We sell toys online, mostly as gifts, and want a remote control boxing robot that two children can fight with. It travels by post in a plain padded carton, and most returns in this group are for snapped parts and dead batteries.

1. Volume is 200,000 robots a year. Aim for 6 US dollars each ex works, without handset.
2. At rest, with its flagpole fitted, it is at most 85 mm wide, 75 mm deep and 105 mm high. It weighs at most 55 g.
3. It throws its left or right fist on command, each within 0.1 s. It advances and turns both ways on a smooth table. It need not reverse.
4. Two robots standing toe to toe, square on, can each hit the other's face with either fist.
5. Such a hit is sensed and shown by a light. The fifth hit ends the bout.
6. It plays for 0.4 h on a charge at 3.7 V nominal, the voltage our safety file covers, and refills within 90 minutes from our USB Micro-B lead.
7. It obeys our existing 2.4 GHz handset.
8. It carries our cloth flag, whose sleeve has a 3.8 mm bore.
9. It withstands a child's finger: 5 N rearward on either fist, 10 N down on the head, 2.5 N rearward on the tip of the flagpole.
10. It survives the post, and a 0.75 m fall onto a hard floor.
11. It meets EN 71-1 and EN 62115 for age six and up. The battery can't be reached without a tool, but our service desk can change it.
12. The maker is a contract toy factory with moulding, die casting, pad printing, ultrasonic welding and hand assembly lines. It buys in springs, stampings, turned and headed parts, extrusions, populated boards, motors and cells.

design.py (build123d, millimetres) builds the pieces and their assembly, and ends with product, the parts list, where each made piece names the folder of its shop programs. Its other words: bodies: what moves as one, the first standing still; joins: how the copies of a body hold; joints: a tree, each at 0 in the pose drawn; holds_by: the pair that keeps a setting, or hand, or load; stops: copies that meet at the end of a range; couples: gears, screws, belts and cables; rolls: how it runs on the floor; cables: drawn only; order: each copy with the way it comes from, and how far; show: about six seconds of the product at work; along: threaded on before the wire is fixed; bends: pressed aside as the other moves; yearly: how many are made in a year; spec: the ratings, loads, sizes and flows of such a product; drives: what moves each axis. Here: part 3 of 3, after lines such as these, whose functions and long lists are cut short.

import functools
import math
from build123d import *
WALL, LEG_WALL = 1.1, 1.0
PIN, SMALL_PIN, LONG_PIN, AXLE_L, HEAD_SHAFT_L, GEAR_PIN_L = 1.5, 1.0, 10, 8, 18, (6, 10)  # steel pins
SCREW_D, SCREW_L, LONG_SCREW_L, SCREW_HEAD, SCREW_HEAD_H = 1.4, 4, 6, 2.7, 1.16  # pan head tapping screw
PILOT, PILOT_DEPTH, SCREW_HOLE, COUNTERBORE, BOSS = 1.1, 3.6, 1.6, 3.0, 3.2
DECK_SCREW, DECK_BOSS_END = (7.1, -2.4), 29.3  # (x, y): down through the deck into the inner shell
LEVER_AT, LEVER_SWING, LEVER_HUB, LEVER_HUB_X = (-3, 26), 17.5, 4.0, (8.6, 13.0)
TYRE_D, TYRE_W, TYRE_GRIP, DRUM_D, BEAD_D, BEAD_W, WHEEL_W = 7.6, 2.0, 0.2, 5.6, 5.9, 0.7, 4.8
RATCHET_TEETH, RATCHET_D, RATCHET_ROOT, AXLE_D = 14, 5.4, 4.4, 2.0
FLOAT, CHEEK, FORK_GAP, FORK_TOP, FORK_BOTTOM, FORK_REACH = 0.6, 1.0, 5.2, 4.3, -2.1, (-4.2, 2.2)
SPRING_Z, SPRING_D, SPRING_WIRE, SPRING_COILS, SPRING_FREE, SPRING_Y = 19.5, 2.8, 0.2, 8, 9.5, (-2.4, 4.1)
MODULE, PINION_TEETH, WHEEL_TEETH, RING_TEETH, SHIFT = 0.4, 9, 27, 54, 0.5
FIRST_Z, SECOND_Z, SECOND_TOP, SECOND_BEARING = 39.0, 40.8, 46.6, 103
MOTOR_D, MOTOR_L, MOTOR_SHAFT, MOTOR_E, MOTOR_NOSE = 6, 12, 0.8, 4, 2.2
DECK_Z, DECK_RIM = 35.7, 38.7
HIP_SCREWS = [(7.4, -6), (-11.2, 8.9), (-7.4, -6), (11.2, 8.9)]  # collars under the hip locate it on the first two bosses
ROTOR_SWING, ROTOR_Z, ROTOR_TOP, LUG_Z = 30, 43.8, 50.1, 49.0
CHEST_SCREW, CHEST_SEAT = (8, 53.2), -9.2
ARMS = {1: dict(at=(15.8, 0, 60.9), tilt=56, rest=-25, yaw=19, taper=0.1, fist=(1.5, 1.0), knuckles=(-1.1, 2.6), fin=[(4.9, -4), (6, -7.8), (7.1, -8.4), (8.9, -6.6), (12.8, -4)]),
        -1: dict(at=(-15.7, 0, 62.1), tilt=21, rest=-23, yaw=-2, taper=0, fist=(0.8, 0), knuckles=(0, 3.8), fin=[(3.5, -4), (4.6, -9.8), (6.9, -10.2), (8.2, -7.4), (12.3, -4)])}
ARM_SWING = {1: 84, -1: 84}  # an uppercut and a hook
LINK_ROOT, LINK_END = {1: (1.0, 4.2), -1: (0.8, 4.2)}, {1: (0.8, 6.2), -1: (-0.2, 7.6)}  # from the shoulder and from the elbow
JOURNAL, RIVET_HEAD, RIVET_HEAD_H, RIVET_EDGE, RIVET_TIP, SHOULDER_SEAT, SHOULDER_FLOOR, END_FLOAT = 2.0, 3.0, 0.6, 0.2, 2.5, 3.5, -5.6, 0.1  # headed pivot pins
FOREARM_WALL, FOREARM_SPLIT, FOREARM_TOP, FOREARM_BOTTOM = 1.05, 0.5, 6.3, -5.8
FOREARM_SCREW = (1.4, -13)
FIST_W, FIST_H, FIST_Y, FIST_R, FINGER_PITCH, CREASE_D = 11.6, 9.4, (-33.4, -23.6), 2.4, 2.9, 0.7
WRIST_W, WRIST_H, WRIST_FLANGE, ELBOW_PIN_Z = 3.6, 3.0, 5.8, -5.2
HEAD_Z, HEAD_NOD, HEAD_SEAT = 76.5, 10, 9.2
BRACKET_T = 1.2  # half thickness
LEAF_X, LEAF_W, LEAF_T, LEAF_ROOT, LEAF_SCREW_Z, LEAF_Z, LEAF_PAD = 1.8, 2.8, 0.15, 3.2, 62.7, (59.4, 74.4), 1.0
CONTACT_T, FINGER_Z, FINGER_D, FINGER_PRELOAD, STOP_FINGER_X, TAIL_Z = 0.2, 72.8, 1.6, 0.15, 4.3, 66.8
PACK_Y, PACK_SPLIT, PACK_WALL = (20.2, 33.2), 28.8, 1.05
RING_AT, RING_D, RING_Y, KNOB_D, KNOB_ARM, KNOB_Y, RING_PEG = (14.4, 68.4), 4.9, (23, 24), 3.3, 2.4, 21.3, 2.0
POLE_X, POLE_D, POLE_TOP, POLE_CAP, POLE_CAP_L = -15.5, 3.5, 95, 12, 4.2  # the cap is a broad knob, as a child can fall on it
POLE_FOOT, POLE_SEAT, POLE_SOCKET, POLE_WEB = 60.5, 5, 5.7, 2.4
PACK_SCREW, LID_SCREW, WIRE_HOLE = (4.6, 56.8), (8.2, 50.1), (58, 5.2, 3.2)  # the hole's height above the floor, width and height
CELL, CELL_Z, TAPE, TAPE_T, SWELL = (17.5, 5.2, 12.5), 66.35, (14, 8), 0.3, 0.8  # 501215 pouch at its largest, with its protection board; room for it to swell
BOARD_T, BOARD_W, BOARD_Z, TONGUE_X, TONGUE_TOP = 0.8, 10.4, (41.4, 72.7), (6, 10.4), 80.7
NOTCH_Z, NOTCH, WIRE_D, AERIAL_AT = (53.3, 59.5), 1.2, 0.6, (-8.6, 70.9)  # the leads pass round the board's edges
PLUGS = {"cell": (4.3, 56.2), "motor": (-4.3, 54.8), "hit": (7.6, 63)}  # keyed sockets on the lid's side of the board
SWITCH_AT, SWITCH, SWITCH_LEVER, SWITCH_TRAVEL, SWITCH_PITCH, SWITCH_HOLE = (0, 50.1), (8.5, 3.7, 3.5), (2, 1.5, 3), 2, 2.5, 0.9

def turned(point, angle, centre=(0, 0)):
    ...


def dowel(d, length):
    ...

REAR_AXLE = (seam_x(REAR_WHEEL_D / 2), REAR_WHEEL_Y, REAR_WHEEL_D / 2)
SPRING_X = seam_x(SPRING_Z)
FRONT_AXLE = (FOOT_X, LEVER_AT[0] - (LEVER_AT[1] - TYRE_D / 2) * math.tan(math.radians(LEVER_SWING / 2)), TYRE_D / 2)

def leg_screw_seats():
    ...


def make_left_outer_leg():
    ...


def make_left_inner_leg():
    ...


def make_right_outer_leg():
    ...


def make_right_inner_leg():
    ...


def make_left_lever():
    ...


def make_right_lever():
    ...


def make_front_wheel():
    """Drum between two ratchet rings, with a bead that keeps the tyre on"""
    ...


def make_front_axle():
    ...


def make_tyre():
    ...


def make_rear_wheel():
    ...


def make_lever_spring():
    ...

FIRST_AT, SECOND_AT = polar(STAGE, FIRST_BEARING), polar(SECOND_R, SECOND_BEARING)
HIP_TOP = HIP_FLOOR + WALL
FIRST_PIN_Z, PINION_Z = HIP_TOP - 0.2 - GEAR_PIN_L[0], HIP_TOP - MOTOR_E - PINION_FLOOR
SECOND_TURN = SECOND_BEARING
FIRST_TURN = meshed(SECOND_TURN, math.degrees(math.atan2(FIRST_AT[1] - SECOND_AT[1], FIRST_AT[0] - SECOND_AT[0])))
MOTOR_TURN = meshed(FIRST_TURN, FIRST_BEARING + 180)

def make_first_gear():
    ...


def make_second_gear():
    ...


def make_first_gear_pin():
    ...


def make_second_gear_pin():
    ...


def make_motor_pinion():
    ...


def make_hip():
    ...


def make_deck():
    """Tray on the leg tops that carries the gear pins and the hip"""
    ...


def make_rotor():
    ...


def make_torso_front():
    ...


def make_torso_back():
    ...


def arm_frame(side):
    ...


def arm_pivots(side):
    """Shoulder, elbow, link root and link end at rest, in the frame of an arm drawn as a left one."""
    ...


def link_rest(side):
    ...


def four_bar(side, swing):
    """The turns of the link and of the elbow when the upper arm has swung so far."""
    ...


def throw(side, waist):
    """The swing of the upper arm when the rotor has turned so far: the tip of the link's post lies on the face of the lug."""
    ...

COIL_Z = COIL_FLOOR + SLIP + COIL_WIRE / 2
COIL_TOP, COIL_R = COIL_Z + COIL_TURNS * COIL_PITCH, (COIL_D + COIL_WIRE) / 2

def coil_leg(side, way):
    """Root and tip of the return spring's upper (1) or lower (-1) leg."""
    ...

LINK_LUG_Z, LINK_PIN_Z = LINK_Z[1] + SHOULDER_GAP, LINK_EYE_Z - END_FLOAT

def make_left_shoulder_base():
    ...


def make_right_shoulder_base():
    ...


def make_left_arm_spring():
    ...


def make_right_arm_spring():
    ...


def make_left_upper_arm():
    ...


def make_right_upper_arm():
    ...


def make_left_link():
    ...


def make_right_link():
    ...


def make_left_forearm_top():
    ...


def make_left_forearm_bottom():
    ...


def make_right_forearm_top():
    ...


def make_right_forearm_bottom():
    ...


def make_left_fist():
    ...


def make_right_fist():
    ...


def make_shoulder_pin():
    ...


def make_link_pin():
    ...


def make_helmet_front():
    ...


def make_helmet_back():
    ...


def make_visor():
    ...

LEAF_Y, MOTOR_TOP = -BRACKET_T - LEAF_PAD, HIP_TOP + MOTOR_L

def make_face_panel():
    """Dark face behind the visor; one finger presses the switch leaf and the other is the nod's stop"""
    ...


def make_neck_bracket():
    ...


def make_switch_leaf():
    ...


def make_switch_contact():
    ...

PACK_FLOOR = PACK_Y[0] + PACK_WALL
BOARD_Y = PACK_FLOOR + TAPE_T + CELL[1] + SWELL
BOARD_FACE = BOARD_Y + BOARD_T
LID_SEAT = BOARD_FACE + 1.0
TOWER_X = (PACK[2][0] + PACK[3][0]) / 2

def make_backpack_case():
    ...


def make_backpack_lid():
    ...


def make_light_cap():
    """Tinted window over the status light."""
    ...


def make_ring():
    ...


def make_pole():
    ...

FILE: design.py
def board_outline():
    notch = [(BOARD_W - depth, z) for depth, z in ((0, NOTCH_Z[0]), (NOTCH, NOTCH_Z[0]), (NOTCH, NOTCH_Z[1]), (0, NOTCH_Z[1]))]
    return [(-BOARD_W, BOARD_Z[0]), (BOARD_W, BOARD_Z[0]), *notch, (TONGUE_X[1], TONGUE_TOP), (TONGUE_X[0], TONGUE_TOP), (TONGUE_X[0], BOARD_Z[1]), (-BOARD_W, BOARD_Z[1]),
            *((-x, z) for x, z in reversed(notch))]


def make_main_board():
    """Seen from its parts' side, which faces the lid: the piece's x is the robot's -x"""
    with BuildPart() as board:
        with BuildSketch() as outline:
            Polygon(*((-x, z - BOARD_Z[0]) for x, z in reversed(board_outline())), align=None)
            corners = outline.vertices().group_by(lambda v: NOTCH_Z[0] - 1 < v.Y + BOARD_Z[0] < NOTCH_Z[1] + 1)
            fillet(corners[0], 1)
            fillet(corners[1], NOTCH / 2 - 0.05)
            with Locations(*((way * LID_SCREW[0], LID_SCREW[1] - BOARD_Z[0]) for way in (-1, 1))):
                Circle(SCREW_HOLE / 2, mode=Mode.SUBTRACT)
            with Locations(*((-SWITCH_AT[0] + k * SWITCH_PITCH, SWITCH_AT[1] - BOARD_Z[0]) for k in (-1, 0, 1))):
                Circle(SWITCH_HOLE / 2, mode=Mode.SUBTRACT)
        extrude(amount=BOARD_T)
    return board.part


# ---- Bought parts
def make_screw(length=SCREW_L):
    with BuildPart() as screw:
        with BuildSketch(Plane.XZ):
            Polygon((0, -length), (0.15, -length), (SCREW_D / 2, 1.12 - length), (SCREW_D / 2, 0), (SCREW_HEAD / 2, 0), (SCREW_HEAD / 2, 0.67), (0.95, SCREW_HEAD_H), (0, SCREW_HEAD_H), align=None)
        revolve(axis=Axis.Z)
        with BuildSketch(Plane.XY.offset(SCREW_HEAD_H)):
            Rectangle(1.5, 0.35)
            Rectangle(0.35, 1.5)
        extrude(amount=-0.6, mode=Mode.SUBTRACT)
    return screw.part


def make_motor_can():
    with BuildPart() as can:
        Cylinder(MOTOR_D / 2, MOTOR_L, align=(Align.CENTER, Align.CENTER, Align.MAX))
        fillet(can.edges().group_by(Axis.Z)[-1], 0.2)
        with Locations((0, 0, 0.2)):
            Cylinder(MOTOR_NOSE / 2, 0.6)
        with Locations((0, 0, -MOTOR_L)):
            Cylinder(MOTOR_D / 2 - 0.5, 0.8, mode=Mode.SUBTRACT)
        with Locations((0, 0, 0.5)):
            Hole(MOTOR_SHAFT / 2 + 0.03, MOTOR_L - 1.5)
    return can.part


def make_motor_shaft():
    with BuildPart() as shaft:
        with Locations((0, 0, MOTOR_E)):
            Cylinder(MOTOR_SHAFT / 2, MOTOR_E + MOTOR_L - 3, align=(Align.CENTER, Align.CENTER, Align.MAX))
        chamfer(shaft.edges().group_by(Axis.Z)[-1], 0.1)
    return shaft.part


def make_cell():
    with BuildPart() as cell:
        Box(*CELL)
        fillet(cell.edges().filter_by(Axis.X), 1.0)
    return cell.part


def make_foam_tape():
    with BuildPart() as tape:
        Box(TAPE[0], TAPE_T, TAPE[1])
    return tape.part


def make_switch_body():
    with BuildPart() as body:
        Box(*SWITCH, align=(Align.CENTER, Align.CENTER, Align.MIN))
        with Locations((0, 0, SWITCH[2])):
            Box(SWITCH_LEVER[0] + SWITCH_TRAVEL + 0.04, SWITCH_LEVER[1] + 0.2, 2, mode=Mode.SUBTRACT)
        with Locations(*((k * SWITCH_PITCH, 0, -1.2) for k in (-1, 0, 1))):
            Box(0.6, 0.4, 4)
    return body.part


def make_switch_lever():
    with BuildPart() as lever:
        with Locations((-SWITCH_TRAVEL / 2, 0, SWITCH[2] - 0.95)):
            Box(*SWITCH_LEVER[:2], SWITCH_LEVER[2] + 0.95, align=(Align.CENTER, Align.CENTER, Align.MIN))
    return lever.part


# ---- Places
def facing(point, way):
    """A place whose z points that way."""
    return Plane(origin=point, z_dir=way).location


def on_arm(side, point, z=0.0, turn=0.0):
    """A place on an arm, from a point and turn given as for a left one."""
    return arm_frame(side) * Pos(side * point[0], point[1], z) * Rot(0, 0, side * turn)


def forearm_place(side):
    return on_arm(side, arm_pivots(side)[1], turn=-ARMS[side]["yaw"])


def fist_place(side):
    return forearm_place(side) * Pos(side * ARMS[side]["fist"][0], 0, ARMS[side]["fist"][1])


def sided(side, point):
    return (side * point[0], *point[1:])


SIDES = (1, -1)
BOARD_PLACE = Plane(origin=(0, BOARD_Y, BOARD_Z[0]), x_dir=(-1, 0, 0), z_dir=(0, 1, 0)).location
SWITCH_PLACE = BOARD_PLACE * Pos(-SWITCH_AT[0], SWITCH_AT[1] - BOARD_Z[0], BOARD_T)
SCREW_PLACES = [
    *(facing(sided(s, seat), (s, 0, 0)) for s in SIDES for seat in leg_screw_seats()),
    *(Pos(*at, HIP_TOP) for at in HIP_SCREWS),
    *(facing((s * CHEST_SCREW[0], CHEST_SEAT, CHEST_SCREW[1]), (0, -1, 0)) for s in SIDES),
    *(facing((s * PACK_SCREW[0], PACK_FLOOR, PACK_SCREW[1]), (0, 1, 0)) for s in SIDES),
    facing((-LEAF_X, LEAF_Y - LEAF_T, LEAF_SCREW_Z), (0, -1, 0)),
    facing((LEAF_X, -BRACKET_T - CONTACT_T, LEAF_SCREW_Z), (0, -1, 0)),
    *(forearm_place(s) * Pos(s * FOREARM_SCREW[0], FOREARM_SCREW[1], FOREARM_SPLIT - WALL) * Rot(180, 0, 0) for s in SIDES),
]

if __name__ == "__main__":
    screw, long_pin, front_axle, rear_axle = make_screw(), dowel(PIN, LONG_PIN), make_front_axle(), dowel(PIN, AXLE_L)
    front_wheel, tyre, rear_wheel, spring = make_front_wheel(), make_tyre(), make_rear_wheel(), make_lever_spring()
    shoulder_pin, link_pin, ring, long_screw = make_shoulder_pin(), make_link_pin(), make_ring(), make_screw(LONG_SCREW_L)
    assembly = Compound(children=[
        make_deck(),  # Deck-1
        make_left_outer_leg(),  # Left outer leg-1
        make_left_inner_leg(),  # Left inner leg-1
        make_right_outer_leg(),  # Right outer leg-1
        make_right_inner_leg(),  # Right inner leg-1
        make_left_lever(),  # Left lever-1
        make_right_lever(),  # Right lever-1
        *[facing((s * sum(LEVER_HUB_X) / 2 - LONG_PIN / 2, *LEVER_AT), (1, 0, 0)) * long_pin for s in SIDES],  # Lever shaft
        *[facing((s * SPRING_X, SPRING_Y[0], SPRING_Z), (0, 1, 0)) * spring for s in SIDES],  # Lever spring
        *[Pos(sided(s, FRONT_AXLE)) * Rot(2 - LEVER_SWING / 2, 0, 0) * Plane.YZ.location * front_wheel for s in SIDES],  # Front wheel
        *[facing(sided(s, FRONT_AXLE), (1, 0, 0)) * tyre for s in SIDES],  # Tyre
        *[facing(sided(s, FRONT_AXLE), (1, 0, 0)) * Pos(0, 0, -AXLE_L / 2) * front_axle for s in SIDES],  # Front axle
        *[facing(sided(s, REAR_AXLE), (1, 0, 0)) * rear_wheel for s in SIDES],  # Rear wheel
        *[facing(sided(s, REAR_AXLE), (1, 0, 0)) * Pos(0, 0, -AXLE_L / 2) * rear_axle for s in SIDES],  # Rear axle
        Pos(*FIRST_AT, FIRST_PIN_Z) * make_first_gear_pin(),  # First gear pin-1
        Pos(*SECOND_AT, DECK_Z + WALL) * make_second_gear_pin(),  # Second gear pin-1
        Pos(*FIRST_AT, FIRST_Z) * Rot(0, 0, FIRST_TURN) * make_first_gear(),  # First gear-1
        Pos(*SECOND_AT, SECOND_Z) * Rot(0, 0, SECOND_TURN) * make_second_gear(),  # Second gear-1
        Pos(0, 0, PINION_Z) * Rot(0, 0, MOTOR_TURN) * make_motor_pinion(),  # Motor pinion-1
        Pos(0, 0, HIP_TOP) * Rot(180, 0, 0) * make_motor_can(),  # Motor can-1
        Pos(0, 0, HIP_TOP) * Rot(180, 0, 0) * make_motor_shaft(),  # Motor shaft-1
        make_hip(),  # Hip-1
        Pos(0, 0, LUG_Z) * make_rotor(),  # Rotor-1
        make_torso_front(),  # Torso front-1
        make_torso_back(),  # Torso back-1
        arm_frame(1) * make_left_shoulder_base(),  # Left shoulder base-1
        arm_frame(-1) * make_right_shoulder_base(),  # Right shoulder base-1
        arm_frame(1) * make_left_arm_spring(),  # Left arm spring-1
        arm_frame(-1) * make_right_arm_spring(),  # Right arm spring-1
        on_arm(1, (0, 0), turn=-ARMS[1]["rest"]) * make_left_upper_arm(),  # Left upper arm-1
        on_arm(-1, (0, 0), turn=-ARMS[-1]["rest"]) * make_right_upper_arm(),  # Right upper arm-1
        on_arm(1, LINK_ROOT[1], turn=link_rest(1)) * make_left_link(),  # Left link-1
        on_arm(-1, LINK_ROOT[-1], turn=link_rest(-1)) * make_right_link(),  # Right link-1
        forearm_place(1) * make_left_forearm_top(),  # Left forearm top-1
        forearm_place(1) * make_left_forearm_bottom(),  # Left forearm bottom-1
        forearm_place(-1) * make_right_forearm_top(),  # Right forearm top-1
        forearm_place(-1) * make_right_forearm_bottom(),  # Right forearm bottom-1
        fist_place(1) * make_left_fist(),  # Left fist-1
        fist_place(-1) * make_right_fist(),  # Right fist-1
        *[on_arm(s, (0, 0), SHOULDER_SEAT) * shoulder_pin for s in SIDES],  # Shoulder pin
        *[on_arm(s, LINK_ROOT[s], LINK_PIN_Z) * Rot(180, 0, 0) * link_pin for s in SIDES],  # Link pin
        *[on_arm(s, arm_pivots(s)[k], ELBOW_PIN_Z) * long_pin for s in SIDES for k in (1, 3)],  # Elbow pin
        make_neck_bracket(),  # Neck bracket-1
        Pos(-LEAF_X, LEAF_Y, LEAF_SCREW_Z) * Rot(90, 0, 0) * make_switch_leaf(),  # Switch leaf-1

        Pos(LEAF_X, -BRACKET_T, LEAF_SCREW_Z) * Rot(90, 0, 0) * make_switch_contact(),  # Switch contact-1
        facing((-HEAD_SHAFT_L / 2, 0, HEAD_Z), (1, 0, 0)) * dowel(PIN, HEAD_SHAFT_L),  # Head shaft-1
        make_helmet_front(),  # Helmet front-1
        make_helmet_back(),  # Helmet back-1
        make_face_panel(),  # Face panel-1
        make_visor(),  # Visor-1
        make_backpack_case(),  # Backpack case-1
        make_backpack_lid(),  # Backpack lid-1
        Pos(TOWER_X, PACK_SPLIT, 0) * make_light_cap(),  # Light cap-1
        *[facing((s * RING_AT[0], RING_Y[0], RING_AT[1]), (0, 1, 0)) * ring for s in SIDES],  # Ring
        Pos(POLE_X, PACK_SPLIT, POLE_FOOT) * make_pole(),  # Pole-1
        Pos(0, PACK_FLOOR + TAPE_T / 2, CELL_Z) * make_foam_tape(),  # Foam tape-1
        Pos(0, PACK_FLOOR + TAPE_T + CELL[1] / 2, CELL_Z) * make_cell(),  # Cell-1
        BOARD_PLACE * make_main_board(),  # Main board-1
        SWITCH_PLACE * make_switch_body(),  # Power switch-1
        SWITCH_PLACE * make_switch_lever(),  # Power switch lever-1
        *[place * screw for place in SCREW_PLACES],  # Screw
        *[facing((s * LID_SCREW[0], LID_SEAT, LID_SCREW[1]), (0, 1, 0)) * long_screw for s in SIDES],  # Lid screw
        *[Pos(s * DECK_SCREW[0], DECK_SCREW[1], DECK_Z + WALL) * long_screw for s in SIDES],  # Leg screw
    ])


def made(names, material="ABS", finish="white plastic", **more):
    return {name: {"folder": name.lower().replace(" ", "_"), "material": material, "finish": finish, **more} for name in names}


def screws(*numbers, way):
    return {"put": [f"Screw-{n}" for n in numbers], "from": way, "travel": 16}


def put(*copies, way=(0, 0, 1), travel=20):
    return {"put": list(copies), "from": list(way), "travel": travel}


def lead(colour, *points):
    """A 32 AWG lead through points on the frame."""
    ways = [Vector(points[min(k + 1, len(points) - 1)]) - Vector(points[max(k - 1, 0)]) for k in range(len(points))]
    return {"d": WIRE_D, "finish": f"{colour} pvc", "through": [["frame", list(p), list(w.normalized())] for p, w in zip(points, ways)]}


def through_back(x, z):
    return [(x, y, WIRE_HOLE[0] + z) for y in (9, PACK_Y[0] - 1.5, PACK_Y[0] + 1.5)]


def round_board(side, z):
    """Out of the room under the board and through the notch in its edge."""
    x = side * (BOARD_W - NOTCH / 2 + 0.05)
    return [(x - side * 0.3, BOARD_Y - 1.6, z), (x, BOARD_Y + BOARD_T / 2, z)]


def slack(side, k):
    """A loop under the cell, so that the plug reaches out of the case while the board goes in."""
    y = PACK_FLOOR + 2.9 + 0.7 * k
    return [(side * (0.6 + 0.4 * k), y, 55), (side * 0.8, y, 47), (side * 3.2, y, 44.4), (side * 5.4, y, 47), (side * 5.6, y, 52.4)]


def to_socket(name, offset):
    """The way of one wire of the cell's or the motor's plug."""
    x, z = PLUGS[name]
    side = math.copysign(1, x)
    return [*round_board(side, z + offset), (x + side * 4, BOARD_FACE + 1.4, z + offset), (x + side * 2.1, BOARD_FACE + 0.7, z + offset)]


def to_hit_socket(k):
    (x, z), at = PLUGS["hit"], NOTCH_Z[1] - 0.65 * k - 0.6
    x += 0.4 - 0.8 * k
    return [*round_board(1, at), (x + 1.2, BOARD_FACE + 2.2, at + 0.3), (x, BOARD_FACE + 1.4, z - 3), (x, BOARD_FACE + 0.9, z - 1.6)]


def side_entries(side):
    """Bodies, joints, joins and steps of one leg and one arm."""
    name, k = ("Left", 1) if side > 0 else ("Right", 2)
    low, out = name.lower(), (side, 0, 0)
    up = list((arm_frame(side) * Pos(0, 0, 1)).position - arm_frame(side).position)
    down = [-v for v in up]
    ahead, behind = (down, up) if side > 0 else (up, down)
    shoulder, elbow, root, end = (list(on_arm(side, p).position) for p in arm_pivots(side))
    link_swing, elbow_swing = four_bar(side, ARM_SWING[side])
    base, coil, upper, link, top, bottom, glove, lever, inner, outer = (f"{name} {piece}-1" for piece in (
        "shoulder base", "arm spring", "upper arm", "link", "forearm top", "forearm bottom", "fist", "lever", "inner leg", "outer leg"))
    pins = [f"Elbow pin-{2 * k - 1}", f"Elbow pin-{2 * k}"]
    slot = [0, *turned((-1, 0), -LEVER_SWING / 2)]
    return {
        "bodies": {f"{low} lever": [lever], f"{low} front wheel": [f"Front wheel-{k}", f"Tyre-{k}", f"Front axle-{k}"], f"{low} rear wheel": [f"Rear wheel-{k}"],
                   f"{low} link": [link], f"{low} upper arm": [upper], f"{low} forearm": [top, bottom, glove, *pins, f"Screw-{18 + k}"]},
        "joints": [
            {"name": f"{low} lever", "type": "hinge", "on": "frame", "moves": f"{low} lever", "at": [side * SPRING_X, *LEVER_AT], "axis": [1, 0, 0], "range": [0, LEVER_SWING]},
            {"name": f"{low} front wheel", "type": "turn-slide", "on": f"{low} lever", "moves": f"{low} front wheel", "at": sided(side, FRONT_AXLE), "axis": slot, "about": [1, 0, 0], "range": {"slide": [0, FLOAT]}, "holds_by": "load",
             "after": {"waist": -side * ROTOR_SWING / 2, f"{low} shoulder": throw(side, ROTOR_SWING / 2)}},
            {"name": f"{low} rear wheel", "type": "hinge", "on": "frame", "moves": f"{low} rear wheel", "at": sided(side, REAR_AXLE), "axis": [1, 0, 0]},
            {"name": f"{low} shoulder", "type": "hinge", "on": "frame", "moves": f"{low} upper arm", "at": shoulder, "axis": ahead, "range": [0, ARM_SWING[side]]},
            {"name": f"{low} elbow", "type": "hinge", "on": f"{low} upper arm", "moves": f"{low} forearm", "at": elbow, "axis": behind, "range": [0, elbow_swing]},
            {"name": f"{low} link", "type": "hinge", "on": f"{low} forearm", "moves": f"{low} link", "at": end, "axis": ahead, "range": [0, link_swing - ARM_SWING[side] + elbow_swing]}],
        "loops": [{"between": [f"{low} link", "frame"], "at": root, "axis": up}],
        "followers": [{"joint": f"{low} shoulder", "between": [link, "Rotor-1"], "toward": -1}, {"joint": f"{low} lever", "between": [lever, "Rotor-1"], "toward": -1}],
        "stops": [{"joint": f"{low} lever", "at": 0, "between": [f"Tyre-{k}", inner]}, {"joint": f"{low} lever", "at": LEVER_SWING, "between": [lever, "Hip-1"]},
                  *({"joint": f"{low} shoulder", "at": a, "between": [upper, base]} for a in (0, ARM_SWING[side]))],
        "springs": [{"copy": f"Lever spring-{k}", "from": [f"{low} lever", [side * SPRING_X, SPRING_Y[0], SPRING_Z]], "to": ["frame", [side * SPRING_X, SPRING_Y[1], SPRING_Z]]},
                    {"copy": coil, "from": ["frame", list(on_arm(side, coil_leg(side, -1)[1], COIL_Z).position)], "to": [f"{low} upper arm", list(on_arm(side, coil_leg(side, 1)[1], COIL_TOP).position)]}],
        "joins": [[f"Tyre-{k}", f"Front wheel-{k}", "press"], [f"Front axle-{k}", f"Front wheel-{k}", "press"],
                  [f"Shoulder pin-{k}", base, "press"], [f"Link pin-{k}", base, "press"], [base, "Torso back-1", "press"], [f"Ring-{k}", "Backpack case-1", "glue"]],
        "tools": [{"on": glove, "at": list((fist_place(side) * Pos(0, FIST_Y[0], 0)).position), "payload_kg": 0}],
        "order": [
            {"group": f"{low} wheel", "steps": [{"put": [f"Front wheel-{k}"]}, put(f"Tyre-{k}", way=out)]},
            {"group": f"{low} lever", "steps": [{"put": [lever]}, put(f"@{low} wheel", way=[-v for v in slot]), put(f"Front axle-{k}", way=out)]},
            {"group": f"{low} leg", "steps": [{"put": [inner]}, put(f"Lever shaft-{k}", f"Rear axle-{k}", way=out), put(f"@{low} lever", way=out), put(f"Rear wheel-{k}", way=out),
                                              put(f"Lever spring-{k}", way=out), put(outer, way=out), screws(*range(4 * k - 3, 4 * k), way=out)]},
            {"group": f"{low} arm", "steps": [{"put": [base]}, put(coil, way=up), put(upper, way=up), put(f"Shoulder pin-{k}", way=up),
                                              {"put": [link], "path": [[0, 12, 0]]}, put(f"Link pin-{k}", way=down), put(bottom, way=down), put(*pins, way=up), put(glove, way=up), put(top, way=up),
                                              screws(18 + k, way=down)]}],
    }


# The robot's middle advances half as far as the kicking foot, whose wheel first floats onto the pawl and turns by up to a tooth.
STRIDE = round((2 * (LEVER_AT[0] - FRONT_AXLE[1]) - FLOAT - math.pi * TYRE_D / RATCHET_TEETH) / 2, 1)


def punch(side, walked):
    shoulder, strokes = "left shoulder" if side > 0 else "right shoulder", range(0, ROTOR_SWING + 1, 5)
    poses = [{"waist": -side * waist, shoulder: throw(side, waist)} for waist in strokes]
    out = [{**pose, "roll": walked + STRIDE * waist / ROTOR_SWING} for pose, waist in zip(poses, strokes)]
    return [*({"move": move, "seconds": 0.06, "steady": True} for move in out[1:]), {"move": out[-1], "seconds": 0.5},
            *({"move": move, "seconds": 0.07, "steady": True} for move in poses[-2::-1])]


LEFT, RIGHT = side_entries(1), side_entries(-1)
ACETAL = "acetal (POM)"
MOTOR = "coreless motor 6 x 12, knurled shaft 0.8, 3.7 V, 48000 rpm"
POWER_SWITCH = "slide switch SPDT, 8.5 x 3.7, 2 mm travel, lever 3"
AHEAD, BEHIND = (0, -1, 0), (0, 1, 0)
MOTOR_BACK, LEAF_TAIL = MOTOR_TOP - 0.4, LEAF_Z[0] + 0.3

product = {
    "name": "KO-BOT boxing robot",
    "yearly": 200000,
    "pieces": {
        **made(f"{hand} {piece}" for hand in ("Left", "Right") for piece in ("outer leg", "inner leg", "shoulder base", "upper arm", "forearm top", "forearm bottom", "fist")),
        **made(["Deck", "Hip", "Torso front", "Torso back", "Neck bracket", "Helmet front", "Helmet back", "Backpack case", "Backpack lid"]),
        **made(["Left lever", "Right lever", "Left link", "Right link", "Front wheel", "Rear wheel", "Rotor", "Motor pinion", "Second gear"], ACETAL),
        **made(["First gear"], "PA6"),
        **made(["Tyre"], "TPE", "dark grey rubber"),
        **made(["Face panel"], finish="#10141c plastic"),
        **made(["Ring"], finish="black plastic"),
        **made(["Visor"], "PC", "clear"),
        **made(["Light cap"], "PC", "#202a38 plastic"),
        **made(["Pole"], "PP"),
        **made(["Shoulder pin", "Link pin", "Front axle", "First gear pin", "Second gear pin"], "cold-heading steel C10C", "nickel"),
        **made(["Lever spring"], "stainless steel 304", "stainless steel"),
        **made(["Left arm spring", "Right arm spring"], "stainless spring steel 301", "stainless steel"),
        **made(["Switch leaf", "Switch contact"], "phosphor bronze", "silver", flexible=True),
        **made(["Main board"], "FR4", "green plastic"),
        "Screw": {"bought": "TAPPING 1.4x4", "finish": "blackened steel"},
        "Lid screw": {"bought": "TAPPING 1.4x6", "finish": "blackened steel"},
        "Leg screw": {"bought": "TAPPING 1.4x6", "finish": "blackened steel"},
        "Lever shaft": {"bought": "ISO2338 1.5x10"},
        "Elbow pin": {"bought": "ISO2338 1.5x10"},
        "Rear axle": {"bought": "ISO2338 1.5x8"},
        "Head shaft": {"bought": "ISO2338 1.5x18"},
        "Motor can": {"bought": MOTOR, "material": "steel, nickel plated", "finish": "nickel", "grams": 1.3},
        "Motor shaft": {"bought": MOTOR, "material": "stainless steel", "finish": "steel", "grams": 0.05},
        "Cell": {"bought": "lithium polymer pouch cell 501215, 3.7 V, 60 mAh, discharge 10 C, charge 1 C, 17.5 x 12.5 x 5.2 with its protection board, 10k thermistor and 3-pin plug", "material": "foil pouch, lithium polymer", "finish": "silver foil", "grams": 1.9},
        "Foam tape": {"bought": "double-sided foam tape 14 x 8 x 0.3", "material": "foam", "finish": "white plastic", "grams": 0.02},
        "Power switch": {"bought": POWER_SWITCH, "material": "zinc steel", "finish": "zinc steel", "grams": 0.24},
        "Power switch lever": {"bought": POWER_SWITCH, "material": "pom", "finish": "black plastic", "grams": 0.04},
    },
    "bodies": {"frame": ["Deck-1"], "rotor": ["Rotor-1"], "second gear": ["Second gear-1"], "first gear": ["First gear-1"], "motor": ["Motor shaft-1", "Motor pinion-1"],
               "head": ["Helmet front-1", "Helmet back-1", "Face panel-1", "Visor-1"], "power switch": ["Power switch lever-1"], **LEFT["bodies"], **RIGHT["bodies"]},
    "joins": [["First gear pin-1", "Deck-1", "press"], ["Second gear pin-1", "Deck-1", "press"], ["Motor pinion-1", "Motor shaft-1", "press"], ["Motor can-1", "Hip-1", "press"],
              ["Torso back-1", "Hip-1", "press"], ["Neck bracket-1", "Torso back-1", "press"],
              ["Helmet front-1", "Helmet back-1", "glue"], ["Face panel-1", "Helmet front-1", "glue"], ["Visor-1", "Helmet front-1", "glue"],
              ["Foam tape-1", "Backpack case-1", "glue"], ["Cell-1", "Foam tape-1", "glue"], ["Power switch-1", "Main board-1", "solder"], ["Pole-1", "Backpack lid-1", "press"],
              *LEFT["joins"], *RIGHT["joins"]],
    "joints": [
        {"name": "waist", "type": "hinge", "on": "frame", "moves": "rotor", "at": [0, 0, LUG_Z], "axis": [0, 0, 1], "range": [-ROTOR_SWING, ROTOR_SWING]},
        {"name": "second gear", "type": "hinge", "on": "frame", "moves": "second gear", "at": [*SECOND_AT, SECOND_Z], "axis": [0, 0, 1]},
        {"name": "first gear", "type": "hinge", "on": "frame", "moves": "first gear", "at": [*FIRST_AT, FIRST_Z], "axis": [0, 0, 1]},
        {"name": "motor", "type": "hinge", "on": "frame", "moves": "motor", "at": [0, 0, HIP_TOP], "axis": [0, 0, 1]},
        {"name": "head", "type": "hinge", "on": "frame", "moves": "head", "at": [0, 0, HEAD_Z], "axis": [1, 0, 0], "range": [0, HEAD_NOD], "holds_by": "load"},
        {"name": "power switch", "type": "slide", "on": "frame", "moves": "power switch", "at": list(SWITCH_PLACE.position), "axis": [-1, 0, 0], "range": [0, SWITCH_TRAVEL]},
        *LEFT["joints"], *RIGHT["joints"]],
    "couples": [{"follows": "second gear", "drive": "waist", "ratio": RING_TEETH / PINION_TEETH, "between": ["Second gear-1", "Rotor-1"]},
                {"follows": "first gear", "drive": "second gear", "ratio": -WHEEL_TEETH / PINION_TEETH, "between": ["First gear-1", "Second gear-1"]},
                {"follows": "motor", "drive": "first gear", "ratio": -WHEEL_TEETH / PINION_TEETH, "between": ["Motor pinion-1", "First gear-1"]}],
    **{key: LEFT[key] + RIGHT[key] for key in ("loops", "followers", "springs", "tools")},
    "stops": [{"joint": "head", "at": 0, "between": ["Helmet back-1", "Neck bracket-1"]}, {"joint": "head", "at": HEAD_NOD, "between": ["Face panel-1", "Neck bracket-1"]}, *LEFT["stops"], *RIGHT["stops"]],
    "bends": [["Switch leaf-1", "Face panel-1"]],
    # 0.35 mN m stalled x 54 x 0.73 for three stages; the speed is the mean of a timed stroke. The springs and a short reverse pulse centre the rotor.
    "drives": [{"joint": "waist", "by": ["Motor can-1", "Motor shaft-1"], "rated": 0.006, "peak": 0.014, "speed": 400}],
    "rolls": {"along": list(AHEAD), "wheels": [["left front wheel.turn", "Tyre-1"], ["right front wheel.turn", "Tyre-2"], ["left rear wheel", "Rear wheel-1"], ["right rear wheel", "Rear wheel-2"]]},
    # Rails: cell 3.7 V, 0.15 A mean and 0.5 A with the motor stalled, through the slide switch to the H-bridge and the status light;
    #   3.0 V, 15 mA from the regulator to the radio microcontroller; 5 V, 54 mA from the USB socket to the charger, which watches the cell's thermistor.
    # Motor: H-bridge of four transistors (0.6 A steady, 3 A in pulses), each on its own output, with dead time and a brake state; red and blue leads, JST ACH 2-pin plug. Cell: JST ACH 3-pin plug, 1 red (plus), 2 black (minus), 3 white (thermistor).
    # Hit switch: microcontroller input, two yellow leads, JST SUR 2-pin plug. Aerial: 31 mm of white wire.
    # The slide switch gives the cell to the robot or, switched off, to the charger; there is no holding brake, encoder or fan.
    "cables": [
        *(lead(colour, (s * 1.2, 0, MOTOR_BACK), (s * 1.1, 0.7, MOTOR_BACK + 1.6), (s * 0.7, 3.5, 57.5), *through_back(s * 0.4 - 0.8, -0.5), *slack(-1, k), *to_socket("motor", s * 0.6))
          for k, s, colour in ((0, -1, "red"), (1, 1, "blue"))),
        *(lead("yellow", (s * LEAF_X, y, LEAF_TAIL), (s * LEAF_X, y + 0.3, 58.8), (s * 1.5, 1.5, 58.4), *through_back(s * 0.4 + 0.8, 0.4), *slack(1, k), *to_hit_socket(k))
          for k, s, y in ((0, -1, LEAF_Y - LEAF_T), (1, 1, -BRACKET_T - CONTACT_T))),
        *(lead(colour, (CELL[0] / 2, y, CELL_Z + 3), (CELL[0] / 2 + 0.9, y, CELL_Z + 1), (CELL[0] / 2 + 0.9, y, 60), (CELL[0] / 2 + 0.7, y, PLUGS["cell"][1] + 1.2 * k + 1), *to_socket("cell", 1.2 * k))
          for k, colour, y in ((-1, "white", PACK_FLOOR + 1.4), (0, "black", PACK_FLOOR + 2.2), (1, "red", PACK_FLOOR + 3))),
        lead("white", (AERIAL_AT[0], BOARD_FACE, AERIAL_AT[1]), (AERIAL_AT[0] + 0.3, BOARD_FACE + 2.1, AERIAL_AT[1] - 0.6),
             *((x, BOARD_FACE + 2.9, z) for x, z in ((-6.5, 67), (-3, 67.2), (0.5, 71.2), (5, 71.8), (8.2, 74.6), (8.2, 80.2))))],
    "order": [
        *LEFT["order"], *RIGHT["order"],
        {"group": "motor", "steps": [{"put": ["Motor can-1", "Motor shaft-1"]}, put("Motor pinion-1", way=(0, 0, -1))]},
        {"group": "neck", "steps": [{"put": ["Neck bracket-1"]}, put("Switch contact-1", way=AHEAD), put("Switch leaf-1", way=AHEAD), screws(17, 18, way=AHEAD), put("Head shaft-1", way=(1, 0, 0))]},
        {"group": "face", "steps": [{"put": ["Helmet front-1"]}, put("Face panel-1", way=AHEAD), put("Visor-1", way=AHEAD)]},
        {"group": "board", "steps": [{"put": ["Main board-1"]}, put("Power switch-1", "Power switch lever-1", way=BEHIND)]},
        {"put": ["Deck-1"]}, put("@left leg", way=(0, 0, -1)), put("@right leg", way=(0, 0, -1)), screws(4, way=(1, 0, 0)), screws(8, way=(-1, 0, 0)), put("Leg screw-1", "Leg screw-2"),
        put("First gear pin-1", "Second gear pin-1"), put("First gear-1"), put("Second gear-1"), put("Hip-1"), screws(9, 10, 11, 12, way=(0, 0, 1)), put("@motor"), put("Rotor-1"),
        {"put": ["Torso back-1"], "path": [[0, 1.5, 0], [0, 0, 20]]}, put("@neck", way=AHEAD), put("@left arm", way=AHEAD, travel=30), put("@right arm", way=AHEAD, travel=30),
        put("Torso front-1", way=AHEAD, travel=40), screws(13, 14, way=AHEAD),
        put("Backpack case-1", way=BEHIND), screws(15, 16, way=BEHIND), put("Ring-1", "Ring-2", way=BEHIND), put("Foam tape-1", way=BEHIND), put("Cell-1", way=BEHIND),
        put("@board", way=BEHIND), put("Light cap-1", way=BEHIND), put("@face", way=AHEAD, travel=30),
        {"put": ["Helmet back-1"], "path": [[0, 3, 0], [0, 0, 25]]},
        put("Backpack lid-1", way=BEHIND), put("Lid screw-1", "Lid screw-2", way=BEHIND), put("Pole-1")],
    "show": [{"light": True, "seconds": 0.4},
             *(step for k, side in enumerate((-1, 1, -1, 1)) for step in punch(side, k * STRIDE)),
             {"move": {"head": HEAD_NOD}, "seconds": 0.4}, {"move": {"head": 0}, "seconds": 0.5}],
    # The loads are those of a child's finger.
    "spec": {"size": [70, 65, 95], "grams": 40, "volts": 3.7, "run_hours": 0.4,
             "loads": [{"on": "Left fist-1", "newtons": 5, "way": BEHIND}, {"on": "Right fist-1", "newtons": 5, "way": BEHIND},
                       {"on": "Helmet front-1", "newtons": 10, "way": [0, 0, -1]}, {"on": "Pole-1", "newtons": 2.5, "way": BEHIND, "at": [POLE_X, PACK_SPLIT, POLE_TOP]}]},
}
